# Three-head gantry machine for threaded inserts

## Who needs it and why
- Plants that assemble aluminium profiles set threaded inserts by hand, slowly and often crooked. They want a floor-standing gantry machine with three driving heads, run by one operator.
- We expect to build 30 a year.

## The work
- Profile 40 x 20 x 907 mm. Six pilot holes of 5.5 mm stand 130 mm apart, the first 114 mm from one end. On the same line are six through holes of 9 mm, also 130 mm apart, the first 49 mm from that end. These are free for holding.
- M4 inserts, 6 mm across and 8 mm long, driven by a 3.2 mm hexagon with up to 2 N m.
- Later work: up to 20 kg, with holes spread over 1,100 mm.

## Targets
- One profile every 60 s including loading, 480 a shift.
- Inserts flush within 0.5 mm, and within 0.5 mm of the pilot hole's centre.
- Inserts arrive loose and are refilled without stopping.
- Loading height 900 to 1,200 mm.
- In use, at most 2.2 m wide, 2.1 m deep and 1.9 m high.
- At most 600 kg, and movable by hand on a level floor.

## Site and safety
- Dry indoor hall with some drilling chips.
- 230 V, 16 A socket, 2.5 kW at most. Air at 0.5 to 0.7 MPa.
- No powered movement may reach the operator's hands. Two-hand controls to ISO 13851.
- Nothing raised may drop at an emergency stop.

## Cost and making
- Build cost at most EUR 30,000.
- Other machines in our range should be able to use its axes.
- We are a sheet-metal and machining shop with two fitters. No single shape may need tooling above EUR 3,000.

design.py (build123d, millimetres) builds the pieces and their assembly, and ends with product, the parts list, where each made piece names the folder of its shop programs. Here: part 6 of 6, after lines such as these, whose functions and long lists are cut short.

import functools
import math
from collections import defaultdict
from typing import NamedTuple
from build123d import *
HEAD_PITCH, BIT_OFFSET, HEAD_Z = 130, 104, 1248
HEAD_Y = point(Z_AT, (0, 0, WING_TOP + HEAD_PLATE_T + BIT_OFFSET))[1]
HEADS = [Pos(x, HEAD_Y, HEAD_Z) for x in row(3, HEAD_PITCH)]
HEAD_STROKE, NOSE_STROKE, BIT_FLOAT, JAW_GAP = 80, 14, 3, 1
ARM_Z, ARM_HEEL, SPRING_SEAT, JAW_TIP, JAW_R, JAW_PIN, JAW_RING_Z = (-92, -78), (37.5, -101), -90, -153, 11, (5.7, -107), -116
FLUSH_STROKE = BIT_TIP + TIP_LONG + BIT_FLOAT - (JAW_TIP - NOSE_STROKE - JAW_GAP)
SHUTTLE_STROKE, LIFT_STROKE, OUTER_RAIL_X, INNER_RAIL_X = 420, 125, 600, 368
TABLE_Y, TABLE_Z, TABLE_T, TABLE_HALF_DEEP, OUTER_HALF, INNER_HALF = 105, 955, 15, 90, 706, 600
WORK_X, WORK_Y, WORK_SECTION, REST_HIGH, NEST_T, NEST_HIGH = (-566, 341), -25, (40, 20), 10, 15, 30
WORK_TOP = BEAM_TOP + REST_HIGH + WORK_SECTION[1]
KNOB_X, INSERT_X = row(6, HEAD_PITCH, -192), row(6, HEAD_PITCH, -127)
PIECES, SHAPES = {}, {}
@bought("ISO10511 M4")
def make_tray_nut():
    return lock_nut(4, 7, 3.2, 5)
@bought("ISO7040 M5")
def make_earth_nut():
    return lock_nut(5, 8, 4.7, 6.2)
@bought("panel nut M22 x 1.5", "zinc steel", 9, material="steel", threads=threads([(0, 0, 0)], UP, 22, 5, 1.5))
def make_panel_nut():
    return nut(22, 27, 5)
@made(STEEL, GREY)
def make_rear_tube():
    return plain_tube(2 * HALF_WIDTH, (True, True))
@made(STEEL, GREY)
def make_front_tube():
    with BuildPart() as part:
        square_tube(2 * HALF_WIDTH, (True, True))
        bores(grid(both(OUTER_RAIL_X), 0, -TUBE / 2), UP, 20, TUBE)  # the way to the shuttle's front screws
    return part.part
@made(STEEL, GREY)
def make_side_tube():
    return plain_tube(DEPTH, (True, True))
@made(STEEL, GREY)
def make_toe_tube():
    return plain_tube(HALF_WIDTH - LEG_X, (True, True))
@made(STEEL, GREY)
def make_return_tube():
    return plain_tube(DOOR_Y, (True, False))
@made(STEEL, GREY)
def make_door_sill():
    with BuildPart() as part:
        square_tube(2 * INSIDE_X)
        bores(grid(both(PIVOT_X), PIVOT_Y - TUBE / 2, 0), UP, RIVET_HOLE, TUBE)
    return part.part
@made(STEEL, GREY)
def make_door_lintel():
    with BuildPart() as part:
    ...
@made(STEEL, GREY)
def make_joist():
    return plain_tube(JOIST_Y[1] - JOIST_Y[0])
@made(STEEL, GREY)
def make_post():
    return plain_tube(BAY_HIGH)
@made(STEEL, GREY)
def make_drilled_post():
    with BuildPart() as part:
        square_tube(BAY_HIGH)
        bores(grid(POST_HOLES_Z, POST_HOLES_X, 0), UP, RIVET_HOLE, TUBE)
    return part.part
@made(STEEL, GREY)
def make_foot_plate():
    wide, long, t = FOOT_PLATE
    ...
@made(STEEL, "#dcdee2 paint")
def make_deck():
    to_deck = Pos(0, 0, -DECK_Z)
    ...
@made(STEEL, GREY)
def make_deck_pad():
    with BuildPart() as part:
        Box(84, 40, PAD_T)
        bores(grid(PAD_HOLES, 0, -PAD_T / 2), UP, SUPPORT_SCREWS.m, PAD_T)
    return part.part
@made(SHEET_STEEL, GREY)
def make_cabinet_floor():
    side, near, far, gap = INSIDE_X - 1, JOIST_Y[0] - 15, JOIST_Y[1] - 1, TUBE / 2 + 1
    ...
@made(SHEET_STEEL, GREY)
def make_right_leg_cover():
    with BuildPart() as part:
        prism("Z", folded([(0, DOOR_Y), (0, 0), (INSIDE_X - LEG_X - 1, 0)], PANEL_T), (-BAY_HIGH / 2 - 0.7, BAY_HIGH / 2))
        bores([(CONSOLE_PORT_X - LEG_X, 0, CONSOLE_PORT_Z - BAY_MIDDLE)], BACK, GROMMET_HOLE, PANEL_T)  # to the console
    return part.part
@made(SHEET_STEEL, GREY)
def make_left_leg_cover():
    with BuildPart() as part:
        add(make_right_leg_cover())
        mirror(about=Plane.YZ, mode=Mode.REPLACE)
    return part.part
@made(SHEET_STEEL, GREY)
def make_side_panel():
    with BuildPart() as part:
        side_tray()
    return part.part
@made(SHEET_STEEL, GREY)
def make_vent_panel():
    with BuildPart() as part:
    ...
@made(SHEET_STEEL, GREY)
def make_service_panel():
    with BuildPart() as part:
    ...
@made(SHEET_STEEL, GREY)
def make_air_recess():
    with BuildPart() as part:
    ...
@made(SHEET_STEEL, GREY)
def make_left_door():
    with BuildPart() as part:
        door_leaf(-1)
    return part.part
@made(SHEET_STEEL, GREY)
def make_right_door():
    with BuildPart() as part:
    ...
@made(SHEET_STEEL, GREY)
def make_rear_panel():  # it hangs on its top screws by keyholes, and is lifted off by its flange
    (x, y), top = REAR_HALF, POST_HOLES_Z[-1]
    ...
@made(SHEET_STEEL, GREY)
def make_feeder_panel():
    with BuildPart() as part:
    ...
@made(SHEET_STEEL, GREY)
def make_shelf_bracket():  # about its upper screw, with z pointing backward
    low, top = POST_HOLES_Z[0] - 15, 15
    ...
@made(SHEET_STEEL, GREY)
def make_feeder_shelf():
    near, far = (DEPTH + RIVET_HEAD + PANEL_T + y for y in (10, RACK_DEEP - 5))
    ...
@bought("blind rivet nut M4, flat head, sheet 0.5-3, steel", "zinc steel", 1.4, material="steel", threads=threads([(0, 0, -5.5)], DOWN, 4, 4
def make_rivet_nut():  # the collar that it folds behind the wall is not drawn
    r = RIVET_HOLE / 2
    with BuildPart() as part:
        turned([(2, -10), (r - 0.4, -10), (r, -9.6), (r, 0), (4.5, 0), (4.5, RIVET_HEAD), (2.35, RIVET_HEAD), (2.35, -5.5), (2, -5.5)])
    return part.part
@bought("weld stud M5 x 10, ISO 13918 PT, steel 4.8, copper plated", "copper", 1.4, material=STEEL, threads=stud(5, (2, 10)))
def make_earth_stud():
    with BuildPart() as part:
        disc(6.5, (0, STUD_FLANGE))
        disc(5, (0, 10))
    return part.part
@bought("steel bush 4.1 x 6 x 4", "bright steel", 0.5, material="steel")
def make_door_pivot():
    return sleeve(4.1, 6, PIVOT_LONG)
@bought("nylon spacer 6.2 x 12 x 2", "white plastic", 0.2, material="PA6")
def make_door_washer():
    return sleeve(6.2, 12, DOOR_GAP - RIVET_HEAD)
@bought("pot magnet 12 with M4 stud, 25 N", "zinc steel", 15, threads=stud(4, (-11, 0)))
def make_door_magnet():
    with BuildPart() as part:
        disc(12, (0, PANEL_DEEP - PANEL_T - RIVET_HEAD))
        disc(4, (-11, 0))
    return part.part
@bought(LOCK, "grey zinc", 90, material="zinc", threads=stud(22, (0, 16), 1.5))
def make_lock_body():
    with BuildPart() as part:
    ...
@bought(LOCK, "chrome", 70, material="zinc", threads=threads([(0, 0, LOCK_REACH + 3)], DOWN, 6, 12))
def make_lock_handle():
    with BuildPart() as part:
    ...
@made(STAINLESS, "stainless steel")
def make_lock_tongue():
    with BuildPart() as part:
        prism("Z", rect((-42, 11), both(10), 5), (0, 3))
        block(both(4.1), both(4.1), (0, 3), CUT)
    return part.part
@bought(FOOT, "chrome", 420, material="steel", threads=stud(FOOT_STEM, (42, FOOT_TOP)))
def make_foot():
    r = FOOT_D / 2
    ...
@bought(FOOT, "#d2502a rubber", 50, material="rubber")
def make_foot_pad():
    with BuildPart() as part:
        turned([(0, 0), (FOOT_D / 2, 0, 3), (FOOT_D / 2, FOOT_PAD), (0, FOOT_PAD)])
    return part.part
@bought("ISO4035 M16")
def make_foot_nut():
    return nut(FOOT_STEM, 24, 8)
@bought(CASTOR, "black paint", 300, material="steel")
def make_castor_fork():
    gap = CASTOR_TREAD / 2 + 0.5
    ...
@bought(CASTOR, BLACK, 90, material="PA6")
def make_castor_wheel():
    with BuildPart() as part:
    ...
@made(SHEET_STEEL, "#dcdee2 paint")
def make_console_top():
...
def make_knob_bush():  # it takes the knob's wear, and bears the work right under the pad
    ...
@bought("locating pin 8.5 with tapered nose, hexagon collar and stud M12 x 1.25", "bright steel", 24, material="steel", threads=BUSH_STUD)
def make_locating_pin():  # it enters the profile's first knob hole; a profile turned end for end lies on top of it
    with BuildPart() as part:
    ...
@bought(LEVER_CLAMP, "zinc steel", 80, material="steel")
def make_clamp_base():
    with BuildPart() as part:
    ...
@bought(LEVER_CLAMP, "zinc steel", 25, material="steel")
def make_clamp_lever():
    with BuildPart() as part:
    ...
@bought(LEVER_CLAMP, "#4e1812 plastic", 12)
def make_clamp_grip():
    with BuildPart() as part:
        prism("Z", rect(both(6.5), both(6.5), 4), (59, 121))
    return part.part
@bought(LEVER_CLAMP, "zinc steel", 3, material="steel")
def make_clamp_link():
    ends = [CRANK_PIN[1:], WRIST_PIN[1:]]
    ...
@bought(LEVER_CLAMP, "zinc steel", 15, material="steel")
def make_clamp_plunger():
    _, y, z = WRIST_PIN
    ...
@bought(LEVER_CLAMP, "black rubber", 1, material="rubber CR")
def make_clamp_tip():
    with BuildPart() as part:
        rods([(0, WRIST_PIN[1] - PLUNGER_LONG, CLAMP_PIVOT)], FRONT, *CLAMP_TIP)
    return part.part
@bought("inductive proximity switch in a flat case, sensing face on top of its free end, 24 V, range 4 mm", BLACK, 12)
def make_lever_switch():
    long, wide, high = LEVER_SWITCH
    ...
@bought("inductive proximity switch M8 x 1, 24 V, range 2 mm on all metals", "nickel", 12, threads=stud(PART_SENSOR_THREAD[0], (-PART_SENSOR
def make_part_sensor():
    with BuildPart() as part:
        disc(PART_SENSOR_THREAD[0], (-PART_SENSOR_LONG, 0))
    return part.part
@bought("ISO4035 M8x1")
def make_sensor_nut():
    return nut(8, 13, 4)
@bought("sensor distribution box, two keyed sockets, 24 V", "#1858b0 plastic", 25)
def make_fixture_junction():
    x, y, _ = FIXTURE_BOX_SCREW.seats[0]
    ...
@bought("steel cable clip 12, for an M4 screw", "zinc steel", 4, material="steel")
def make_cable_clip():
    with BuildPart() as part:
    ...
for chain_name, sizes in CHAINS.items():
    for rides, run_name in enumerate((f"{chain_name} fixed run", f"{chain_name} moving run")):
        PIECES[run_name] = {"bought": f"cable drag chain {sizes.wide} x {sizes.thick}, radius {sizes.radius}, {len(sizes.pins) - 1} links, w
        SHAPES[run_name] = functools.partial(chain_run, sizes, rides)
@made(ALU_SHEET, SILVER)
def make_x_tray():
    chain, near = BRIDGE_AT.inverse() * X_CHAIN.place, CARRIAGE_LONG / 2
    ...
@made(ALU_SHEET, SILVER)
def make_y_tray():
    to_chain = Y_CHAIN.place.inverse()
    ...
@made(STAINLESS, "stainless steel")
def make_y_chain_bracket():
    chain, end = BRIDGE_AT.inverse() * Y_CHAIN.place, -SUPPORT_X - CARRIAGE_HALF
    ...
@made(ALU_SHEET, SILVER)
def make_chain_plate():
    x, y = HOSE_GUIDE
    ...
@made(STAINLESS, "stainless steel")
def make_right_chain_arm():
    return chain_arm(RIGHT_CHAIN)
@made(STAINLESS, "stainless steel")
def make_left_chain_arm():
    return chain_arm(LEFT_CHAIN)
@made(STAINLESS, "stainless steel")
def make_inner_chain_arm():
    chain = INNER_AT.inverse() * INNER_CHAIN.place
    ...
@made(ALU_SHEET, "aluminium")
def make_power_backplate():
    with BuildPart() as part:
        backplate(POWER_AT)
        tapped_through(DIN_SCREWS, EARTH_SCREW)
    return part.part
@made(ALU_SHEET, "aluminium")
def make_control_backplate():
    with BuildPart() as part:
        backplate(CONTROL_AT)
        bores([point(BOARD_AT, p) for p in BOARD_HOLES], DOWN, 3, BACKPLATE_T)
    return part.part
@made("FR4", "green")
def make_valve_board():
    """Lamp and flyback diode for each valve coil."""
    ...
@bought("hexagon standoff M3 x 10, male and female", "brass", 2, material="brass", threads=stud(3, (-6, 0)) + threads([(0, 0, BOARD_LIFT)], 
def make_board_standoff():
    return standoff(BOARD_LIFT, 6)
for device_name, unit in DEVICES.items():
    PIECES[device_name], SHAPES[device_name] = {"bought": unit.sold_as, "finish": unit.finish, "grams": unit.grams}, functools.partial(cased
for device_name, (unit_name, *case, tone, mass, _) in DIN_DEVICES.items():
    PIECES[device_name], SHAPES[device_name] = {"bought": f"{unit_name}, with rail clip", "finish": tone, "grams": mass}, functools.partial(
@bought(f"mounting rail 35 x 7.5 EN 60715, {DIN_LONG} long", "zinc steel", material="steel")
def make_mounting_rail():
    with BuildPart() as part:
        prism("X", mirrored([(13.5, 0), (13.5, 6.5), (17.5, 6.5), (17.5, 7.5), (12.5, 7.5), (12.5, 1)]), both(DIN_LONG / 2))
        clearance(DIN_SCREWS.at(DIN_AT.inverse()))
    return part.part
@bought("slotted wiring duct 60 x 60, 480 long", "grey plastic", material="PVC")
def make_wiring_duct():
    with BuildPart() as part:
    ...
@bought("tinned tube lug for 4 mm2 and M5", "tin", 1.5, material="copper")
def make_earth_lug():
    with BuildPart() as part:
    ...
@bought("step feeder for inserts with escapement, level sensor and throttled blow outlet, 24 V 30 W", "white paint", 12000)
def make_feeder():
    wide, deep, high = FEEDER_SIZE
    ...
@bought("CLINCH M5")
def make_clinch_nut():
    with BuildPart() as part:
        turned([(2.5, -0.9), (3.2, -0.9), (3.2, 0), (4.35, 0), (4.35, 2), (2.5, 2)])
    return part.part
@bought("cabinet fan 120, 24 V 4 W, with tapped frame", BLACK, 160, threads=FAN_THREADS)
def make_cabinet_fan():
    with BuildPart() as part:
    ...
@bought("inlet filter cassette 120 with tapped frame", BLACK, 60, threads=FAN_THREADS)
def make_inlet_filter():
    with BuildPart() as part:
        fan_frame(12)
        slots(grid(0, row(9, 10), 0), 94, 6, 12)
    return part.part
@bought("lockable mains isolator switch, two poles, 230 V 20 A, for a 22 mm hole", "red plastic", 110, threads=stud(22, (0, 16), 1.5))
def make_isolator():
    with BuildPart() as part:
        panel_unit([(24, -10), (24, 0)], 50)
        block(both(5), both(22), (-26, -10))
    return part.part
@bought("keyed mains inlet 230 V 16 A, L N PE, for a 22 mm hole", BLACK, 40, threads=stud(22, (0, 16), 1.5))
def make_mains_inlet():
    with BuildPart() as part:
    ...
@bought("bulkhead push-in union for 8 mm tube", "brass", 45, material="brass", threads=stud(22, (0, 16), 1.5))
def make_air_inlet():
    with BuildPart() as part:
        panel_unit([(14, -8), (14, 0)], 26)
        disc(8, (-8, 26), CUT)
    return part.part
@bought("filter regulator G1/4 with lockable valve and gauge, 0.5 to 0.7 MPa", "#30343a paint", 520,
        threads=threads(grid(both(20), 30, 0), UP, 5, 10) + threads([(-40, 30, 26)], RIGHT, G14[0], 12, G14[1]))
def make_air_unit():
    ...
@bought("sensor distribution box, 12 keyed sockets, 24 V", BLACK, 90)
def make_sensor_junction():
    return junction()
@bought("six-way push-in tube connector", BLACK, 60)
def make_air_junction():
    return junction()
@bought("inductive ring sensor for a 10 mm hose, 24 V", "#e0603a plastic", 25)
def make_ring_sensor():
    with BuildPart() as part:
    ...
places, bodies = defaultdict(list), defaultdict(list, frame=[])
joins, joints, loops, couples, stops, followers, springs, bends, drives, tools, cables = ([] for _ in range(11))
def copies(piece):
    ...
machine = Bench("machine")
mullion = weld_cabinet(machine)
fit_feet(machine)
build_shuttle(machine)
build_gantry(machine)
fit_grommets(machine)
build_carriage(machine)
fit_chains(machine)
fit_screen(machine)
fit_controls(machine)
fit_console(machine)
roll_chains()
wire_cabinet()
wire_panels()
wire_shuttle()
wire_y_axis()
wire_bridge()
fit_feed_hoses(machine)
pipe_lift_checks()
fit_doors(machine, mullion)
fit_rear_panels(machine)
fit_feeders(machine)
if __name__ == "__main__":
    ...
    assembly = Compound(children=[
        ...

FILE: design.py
        *copies("Side panel"),  # Side panel
        *copies("Air recess"),  # Air recess
        *copies("Console ledge"),  # Console ledge
        *copies("Console pan"),  # Console pan
        *copies("Earth stud"),  # Earth stud
        *copies("Rivet nut"),  # Rivet nut
        *copies("Castor fork"),  # Castor fork
        *copies("Castor wheel"),  # Castor wheel
        *copies("Cap screw M6x12"),  # Cap screw M6x12
        *copies("Foot"),  # Foot
        *copies("Foot pad"),  # Foot pad
        *copies("Foot nut"),  # Foot nut
        *copies("Portal beam"),  # Portal beam
        *copies("Rail bearer"),  # Rail bearer
        *copies("Portal leg"),  # Portal leg
        *copies("Tube plug"),  # Tube plug
        *copies("Shuttle bed"),  # Shuttle bed
        *copies("Cap screw M10x16"),  # Cap screw M10x16
        *copies("Table rail"),  # Table rail
        *copies("Cap screw M6x20"),  # Cap screw M6x20
        *copies("Table block"),  # Table block
        *copies("Rodless cylinder"),  # Rodless cylinder
        *copies("Rodless slider"),  # Rodless slider
        *copies("Cap screw M6x65"),  # Cap screw M6x65
        *copies("Throttle knob"),  # Throttle knob
        *copies("End damper"),  # End damper
        *copies("Tie bar"),  # Tie bar
        *copies("Tie plug"),  # Tie plug
        *copies("Runner"),  # Runner
        *copies("Cap screw M6x22"),  # Cap screw M6x22
        *copies("Hanger"),  # Hanger
        *copies("Cap screw M6x25"),  # Cap screw M6x25
        *copies("Dowel 10x24"),  # Dowel 10x24
        *copies("Cap screw M10x25"),  # Cap screw M10x25
        *copies("Lift cylinder"),  # Lift cylinder
        *copies("Lift ram"),  # Lift ram
        *copies("Cap screw M6x50"),  # Cap screw M6x50
        *copies("Lift check"),  # Lift check
        *copies("Right chain arm"),  # Right chain arm
        *copies("Cap screw M5x12"),  # Cap screw M5x12
        *copies("Left chain arm"),  # Left chain arm
        *copies("Drive link"),  # Drive link
        *copies("Riser"),  # Riser
        *copies("Drive dog"),  # Drive dog
        *copies("Inner table"),  # Inner table
        *copies("Inner chain arm"),  # Inner chain arm
        *copies("Outer table"),  # Outer table
        *copies("Beam foot"),  # Beam foot
        *copies("Left rib"),  # Left rib
        *copies("Right rib"),  # Right rib
        *copies("Cross rib"),  # Cross rib
        *copies("Beam top"),  # Beam top
        *copies("Dowel 6x60"),  # Dowel 6x60
        *copies("Cap screw M5x55"),  # Cap screw M5x55
        *copies("Knob bush"),  # Knob bush
        *copies("Part sensor"),  # Part sensor
        *copies("Sensor nut"),  # Sensor nut
        *copies("Locating strip"),  # Locating strip
        *copies("Cap screw M5x20"),  # Cap screw M5x20
        *copies("Locating block"),  # Locating block
        *copies("End stop"),  # End stop
        *copies("Low stop"),  # Low stop
        *copies("Cap screw M5x16"),  # Cap screw M5x16
        *copies("Work rest"),  # Work rest
        *copies("Clamp base"),  # Clamp base
        *copies("Clamp lever"),  # Clamp lever
        *copies("Clamp grip"),  # Clamp grip
        *copies("Clamp link"),  # Clamp link
        *copies("Clamp plunger"),  # Clamp plunger
        *copies("Clamp tip"),  # Clamp tip
        *copies("Cap screw M4x10"),  # Cap screw M4x10
        *copies("Lever switch"),  # Lever switch
        *copies("Cap screw M3x20"),  # Cap screw M3x20
        *copies("Workpiece"),  # Workpiece
        *copies("Clamp pad"),  # Clamp pad
        *copies("Star knob"),  # Star knob
        *copies("Fixture junction"),  # Fixture junction
        *copies("Cap screw M4x35"),  # Cap screw M4x35
        *copies("Locating pin"),  # Locating pin
        *copies("Cable clip"),  # Cable clip
        *copies("Cap screw M4x8"),  # Cap screw M4x8
        *copies("Support base"),  # Support base
        *copies("Column"),  # Column
        *copies("Support cap"),  # Support cap
        *copies("Cap screw M10x30"),  # Cap screw M10x30
        *copies("Y trough"),  # Y trough
        *copies("Y rail"),  # Y rail
        *copies("Y block"),  # Y block
        *copies("Buffer"),  # Buffer
        *copies("Cap screw M5x25"),  # Cap screw M5x25
        *copies("Carriage"),  # Carriage
        *copies("Low screw M5x10"),  # Low screw M5x10
        *copies("Idler pulley"),  # Idler pulley
        *copies("Idler spacer"),  # Idler spacer
        *copies("Idler bearing inner ring"),  # Idler bearing inner ring
        *copies("Idler bearing outer ring"),  # Idler bearing outer ring
        *copies("Idler fork"),  # Idler fork
        *copies("Shim ring"),  # Shim ring
        *copies("Idler pin"),  # Idler pin
        *copies("Set screw M3x6"),  # Set screw M3x6
        *copies("Tension block"),  # Tension block
        *copies("Drive housing"),  # Drive housing
        *copies("Shaft bearing inner ring"),  # Shaft bearing inner ring
        *copies("Shaft bearing outer ring"),  # Shaft bearing outer ring
        *copies("Drive pulley"),  # Drive pulley
        *copies("Drive shaft"),  # Drive shaft
        *copies("Cross pin"),  # Cross pin
        *copies("Drive end plate"),  # Drive end plate
        *copies("Cap screw M4x12"),  # Cap screw M4x12
        *copies("Motor plate"),  # Motor plate
        *copies("Cap screw M4x16"),  # Cap screw M4x16
        *copies("Axis motor"),  # Axis motor
        *copies("Axis rotor"),  # Axis rotor
        *copies("Axis encoder"),  # Axis encoder
        *copies("Motor nut"),  # Motor nut
        *copies("Shaft spacer"),  # Shaft spacer
        *copies("Reduction pulley"),  # Reduction pulley
        *copies("Motor pulley"),  # Motor pulley
        *copies("Set screw M4x6"),  # Set screw M4x6
        *copies("Reduction belt"),  # Reduction belt
        *copies("Guard standoff"),  # Guard standoff
        *copies("Belt guard"),  # Belt guard
        *copies("Button screw M3x6"),  # Button screw M3x6
        *copies("Y belt"),  # Y belt
        *copies("Belt clamp"),  # Belt clamp
        *copies("Countersunk screw M3x16"),  # Countersunk screw M3x16
        *copies("Button screw M4x16"),  # Button screw M4x16
        *copies("End plate"),  # End plate
        *copies("Y cover"),  # Y cover
        *copies("Button screw M4x10"),  # Button screw M4x10
        *copies("Flag spacer"),  # Flag spacer
        *copies("Sensor flag"),  # Sensor flag
        *copies("Button screw M3x12"),  # Button screw M3x12
        *copies("Limit sensor"),  # Limit sensor
        *copies("Button screw M4x20"),  # Button screw M4x20
        *copies("Bridge plate"),  # Bridge plate
        *copies("X trough"),  # X trough
        *copies("X rail"),  # X rail
        *copies("X block"),  # X block
        *copies("Stop block"),  # Stop block
        *copies("Bumper"),  # Bumper
        *copies("X belt"),  # X belt
        *copies("X cover"),  # X cover
        *copies("Deck grommet"),  # Deck grommet
        *copies("Column grommet"),  # Column grommet
        *copies("Saddle"),  # Saddle
        *copies("Gusset"),  # Gusset
        *copies("Saddle upright"),  # Saddle upright
        *copies("Z trough"),  # Z trough
        *copies("Z rail"),  # Z rail
        *copies("Cap screw M4x20"),  # Cap screw M4x20
        *copies("Z block"),  # Z block
        *copies("Ball screw"),  # Ball screw
        *copies("Ball nut"),  # Ball nut
        *copies("Nut block"),  # Nut block
        *copies("Z carriage"),  # Z carriage
        *copies("Bearing plate"),  # Bearing plate
        *copies("Short buffer"),  # Short buffer
        *copies("Cap screw M4x25"),  # Cap screw M4x25
        *copies("Thrust bearing inner ring"),  # Thrust bearing inner ring
        *copies("Thrust bearing outer ring"),  # Thrust bearing outer ring
        *copies("Screw lock nut"),  # Screw lock nut
        *copies("Z end plate"),  # Z end plate
        *copies("Motor mount"),  # Motor mount
        *copies("Cap screw M5x50"),  # Cap screw M5x50
        *copies("Coupling"),  # Coupling
        *copies("Z motor"),  # Z motor
        *copies("Z rotor"),  # Z rotor
        *copies("Z brake"),  # Z brake
        *copies("Z encoder"),  # Z encoder
        *copies("Z cover"),  # Z cover
        *copies("Cap screw M6x16"),  # Cap screw M6x16
        *copies("Head plate"),  # Head plate
        *copies("Dowel 4x10"),  # Dowel 4x10
        *copies("Head back"),  # Head back
        *copies("Head rail"),  # Head rail
        *copies("Cap screw M3x12"),  # Cap screw M3x12
        *copies("Head block"),  # Head block
        *copies("Nose stop"),  # Nose stop
        *copies("Nose"),  # Nose
        *copies("Guide bush"),  # Guide bush
        *copies("Feed tube"),  # Feed tube
        *copies("Jaw"),  # Jaw
        *copies("Jaw pin"),  # Jaw pin
        *copies("Jaw ring"),  # Jaw ring
        *copies("Nose arm"),  # Nose arm
        *copies("Nose carrier"),  # Nose carrier
        *copies("Cap screw M3x8"),  # Cap screw M3x8
        *copies("Nose spring"),  # Nose spring
        *copies("Driver motor"),  # Driver motor
        *copies("Driver output"),  # Driver output
        *copies("Bit holder"),  # Bit holder
        *copies("Set screw M5x5"),  # Set screw M5x5
        *copies("Driver base"),  # Driver base
        *copies("Driver case"),  # Driver case
        *copies("Driver shelf"),  # Driver shelf
        *copies("Driver cap"),  # Driver cap
        *copies("Driver slide"),  # Driver slide
        *copies("Bit spring"),  # Bit spring
        *copies("Thrust pin"),  # Thrust pin
        *copies("Bit"),  # Bit
        *copies("Bit detent"),  # Bit detent
        *copies("Tie rod"),  # Tie rod
        *copies("Driver plug"),  # Driver plug
        *copies("Cylinder bracket"),  # Cylinder bracket
        *copies("Head cylinder"),  # Head cylinder
        *copies("Head piston"),  # Head piston
        *copies("Stroke adjuster"),  # Stroke adjuster
        *copies("Panel nut"),  # Panel nut
        *copies("Throttle"),  # Throttle
        *copies("Floating joint"),  # Floating joint
        *copies("Push rod"),  # Push rod
        *copies("Depth sensor"),  # Depth sensor
        *copies("Reed switch"),  # Reed switch
        *copies("Cap screw M8x20"),  # Cap screw M8x20
        *copies("Y tray"),  # Y tray
        *copies("Y chain bracket"),  # Y chain bracket
        *copies("Button screw M5x12"),  # Button screw M5x12
        *copies("X tray"),  # X tray
        *copies("Chain plate"),  # Chain plate
        *copies("Hose grommet"),  # Hose grommet
        *copies("Sensor junction"),  # Sensor junction
        *copies("Air junction"),  # Air junction
        *copies("X chain fixed run"),  # X chain fixed run
        *copies("X chain moving run"),  # X chain moving run
        *copies("Button screw M4x12"),  # Button screw M4x12
        *copies("Tray nut"),  # Tray nut
        *copies("Button screw M4x8"),  # Button screw M4x8
        *copies("Y chain fixed run"),  # Y chain fixed run
        *copies("Y chain moving run"),  # Y chain moving run
        *copies("Right chain fixed run"),  # Right chain fixed run
        *copies("Right chain moving run"),  # Right chain moving run
        *copies("Left chain fixed run"),  # Left chain fixed run
        *copies("Left chain moving run"),  # Left chain moving run
        *copies("Inner chain fixed run"),  # Inner chain fixed run
        *copies("Inner chain moving run"),  # Inner chain moving run
        *copies("Pole collar"),  # Pole collar
        *copies("Pole"),  # Pole
        *copies("Screen case"),  # Screen case
        *copies("Case floor"),  # Case floor
        *copies("Screen cheek"),  # Screen cheek
        *copies("Case strip"),  # Case strip
        *copies("Screen"),  # Screen
        *copies("Screen glass"),  # Screen glass
        *copies("Screen strap"),  # Screen strap
        *copies("Screen back"),  # Screen back
        *copies("Set screw M6x12"),  # Set screw M6x12
        *copies("Earth lug"),  # Earth lug
        *copies("Earth nut"),  # Earth nut
        *copies("Power backplate"),  # Power backplate
        *copies("Mains filter"),  # Mains filter
        *copies("Button screw M4x6"),  # Button screw M4x6
        *copies("Motor supply"),  # Motor supply
        *copies("Control supply"),  # Control supply
        *copies("Driver controller"),  # Driver controller
        *copies("Mounting rail"),  # Mounting rail
        *copies("Terminal row"),  # Terminal row
        *copies("Safety relay"),  # Safety relay
        *copies("Two-hand relay"),  # Two-hand relay
        *copies("Contactor"),  # Contactor
        *copies("Breaker"),  # Breaker
        *copies("Button screw M5x8"),  # Button screw M5x8
        *copies("Wiring duct"),  # Wiring duct
        *copies("Control backplate"),  # Control backplate
        *copies("Stepper drive"),  # Stepper drive
        *copies("Motion controller"),  # Motion controller
        *copies("Valve manifold"),  # Valve manifold
        *copies("Dump valve"),  # Dump valve
        *copies("Board standoff"),  # Board standoff
        *copies("Valve board"),  # Valve board
        *copies("Cabinet fan"),  # Cabinet fan
        *copies("Inlet filter"),  # Inlet filter
        *copies("Isolator"),  # Isolator
        *copies("Mains inlet"),  # Mains inlet
        *copies("Air inlet"),  # Air inlet
        *copies("Air unit"),  # Air unit
        *copies("Button screw M5x10"),  # Button screw M5x10
        *copies("Console grommet"),  # Console grommet
        *copies("Console skirt"),  # Console skirt
        *copies("Console top"),  # Console top
        *copies("Button shroud"),  # Button shroud
        *copies("Button body"),  # Button body
        *copies("Green button"),  # Green button
        *copies("Amber button"),  # Amber button
        *copies("Red button"),  # Red button
        *copies("Emergency stop body"),  # Emergency stop body
        *copies("Emergency stop head"),  # Emergency stop head
        *copies("Hose tie"),  # Hose tie
        *copies("Ring sensor"),  # Ring sensor
        *copies("Lead tie"),  # Lead tie
        *copies("Door magnet"),  # Door magnet
        *copies("Left door"),  # Left door
        *copies("Door washer"),  # Door washer
        *copies("Door pivot"),  # Door pivot
        *copies("Right door"),  # Right door
        *copies("Lock body"),  # Lock body
        *copies("Lock handle"),  # Lock handle
        *copies("Lock tongue"),  # Lock tongue
        *copies("Button screw M6x10"),  # Button screw M6x10
        *copies("Rear panel"),  # Rear panel
        *copies("Feeder panel"),  # Feeder panel
        *copies("Panel grommet"),  # Panel grommet
        *copies("Feeder shelf"),  # Feeder shelf
        *copies("Shelf bracket"),  # Shelf bracket
        *copies("Clinch nut"),  # Clinch nut
        *copies("Feeder"),  # Feeder
        *copies("Cap screw M5x10"),  # Cap screw M5x10
    ])

    heads = range(1, len(HEADS) + 1)
    over_work = {"y": HEAD_Y - (TABLE_Y + SHUTTLE_STROKE + WORK_Y), "x": INSERT_X[1]}
    onto_work = HEAD_Z + JAW_TIP - NOSE_STROKE - (TABLE_Z + TABLE_T + WORK_TOP) - JAW_GAP

    def lowered(one):
        return {f"{joint} {n}": stroke * (n == one) for n in heads for joint, stroke in (("head", FLUSH_STROKE), ("bit", BIT_FLOAT))}

    product = {
        "name": "Three-head gantry machine for threaded inserts",
        "yearly": 30,

        "pieces": {name: PIECES[name] for name in places},
        "bodies": bodies, "joins": joins, "joints": joints, "stops": stops, "loops": loops, "couples": couples, "followers": followers,
        "springs": springs, "bends": bends, "drives": drives, "tools": tools,
        # 230 V 16 A: inlet, isolator, breaker, filter, terminals; from there the 24 V supply, and through the contactor the 48 V supply
        #   and the three driver controllers. Earth goes from the inlet to a stud on the frame, and from a second stud to the terminals
        #   and the backplate; each door has a wire to its post.
        # 48 V 12.5 A: four stepper drives of 7 A for left Y, right Y, X (4.2 A each) and Z (3 A).
        #   One cable a motor carries its windings and encoder, and on Z the brake.
        # 32 V 12 A peak: each driver controller feeds its gear motor and Hall sensors through both chains.
        # 24 V 14.6 A, through fuse terminals: motion controller, screen, safety relay, two-hand relay, valve board, three feeders, fan,
        #   and, through a contact of the safety relay and the Z drive's brake switch, the Z brake (0.3 A); 7 A in all.
        # Controller inputs: twelve limit and home switches, three reed switches, three depth sensors and three ring sensors (those on the
        #   carriage through its junction box), the shuttle's eight end switches, each fixture's part sensor and lever switch, the stop
        #   button and both relays. The tables change places only with both levers shut, and the heads work only over a seated part.
        #   Outputs: step and direction, driver starts and stops, feeder starts, and twelve valve coils through the board.
        # Both green buttons go to the two-hand relay, whose contacts feed the six coils of the 5/3 valves of tables and lift:
        #   when either hand lets go, the tables' valves shut both ports, the lift's vents both lines so that the checks at its
        #   cylinders shut, and all stop where they are.
        # The emergency stop opens both channels of the safety relay, which drops the contactor, the Z brake and the dump valve;
        #   pilot checks keep the heads and the lift up. The amber button resets it.
        "cables": cables,
        "order": machine.steps,
        "show": [
            {"move": {"lift": LIFT_STROKE, "rear clamp": 90, "front clamp": 90, "z": 60}, "seconds": 0.9},
            {"move": {"shuttle": SHUTTLE_STROKE, "inner table": SHUTTLE_STROKE, "x": 350, "z": 0}, "seconds": 1.4},
            {"move": {"lift": 0}, "seconds": 0.9},
            {"move": over_work, "seconds": 1.2},
            {"move": {"z": onto_work}, "seconds": 0.3},
            *[{"move": {**lowered(n), f"spindle {n}": 1440}, "seconds": 0.6} for n in heads],
            {"move": {"z": 0, **lowered(None)}, "seconds": 0.5},
            {"move": {"x": 0, "y": 0}, "seconds": 1.2},
        ],
        "carries": [{"on": ["Beam top-1"], "newtons": 670}],  # 20 kg of work and the push of three heads
        "spec": {"grams": 470000, "volts": 230, "watts": 2500},
    }
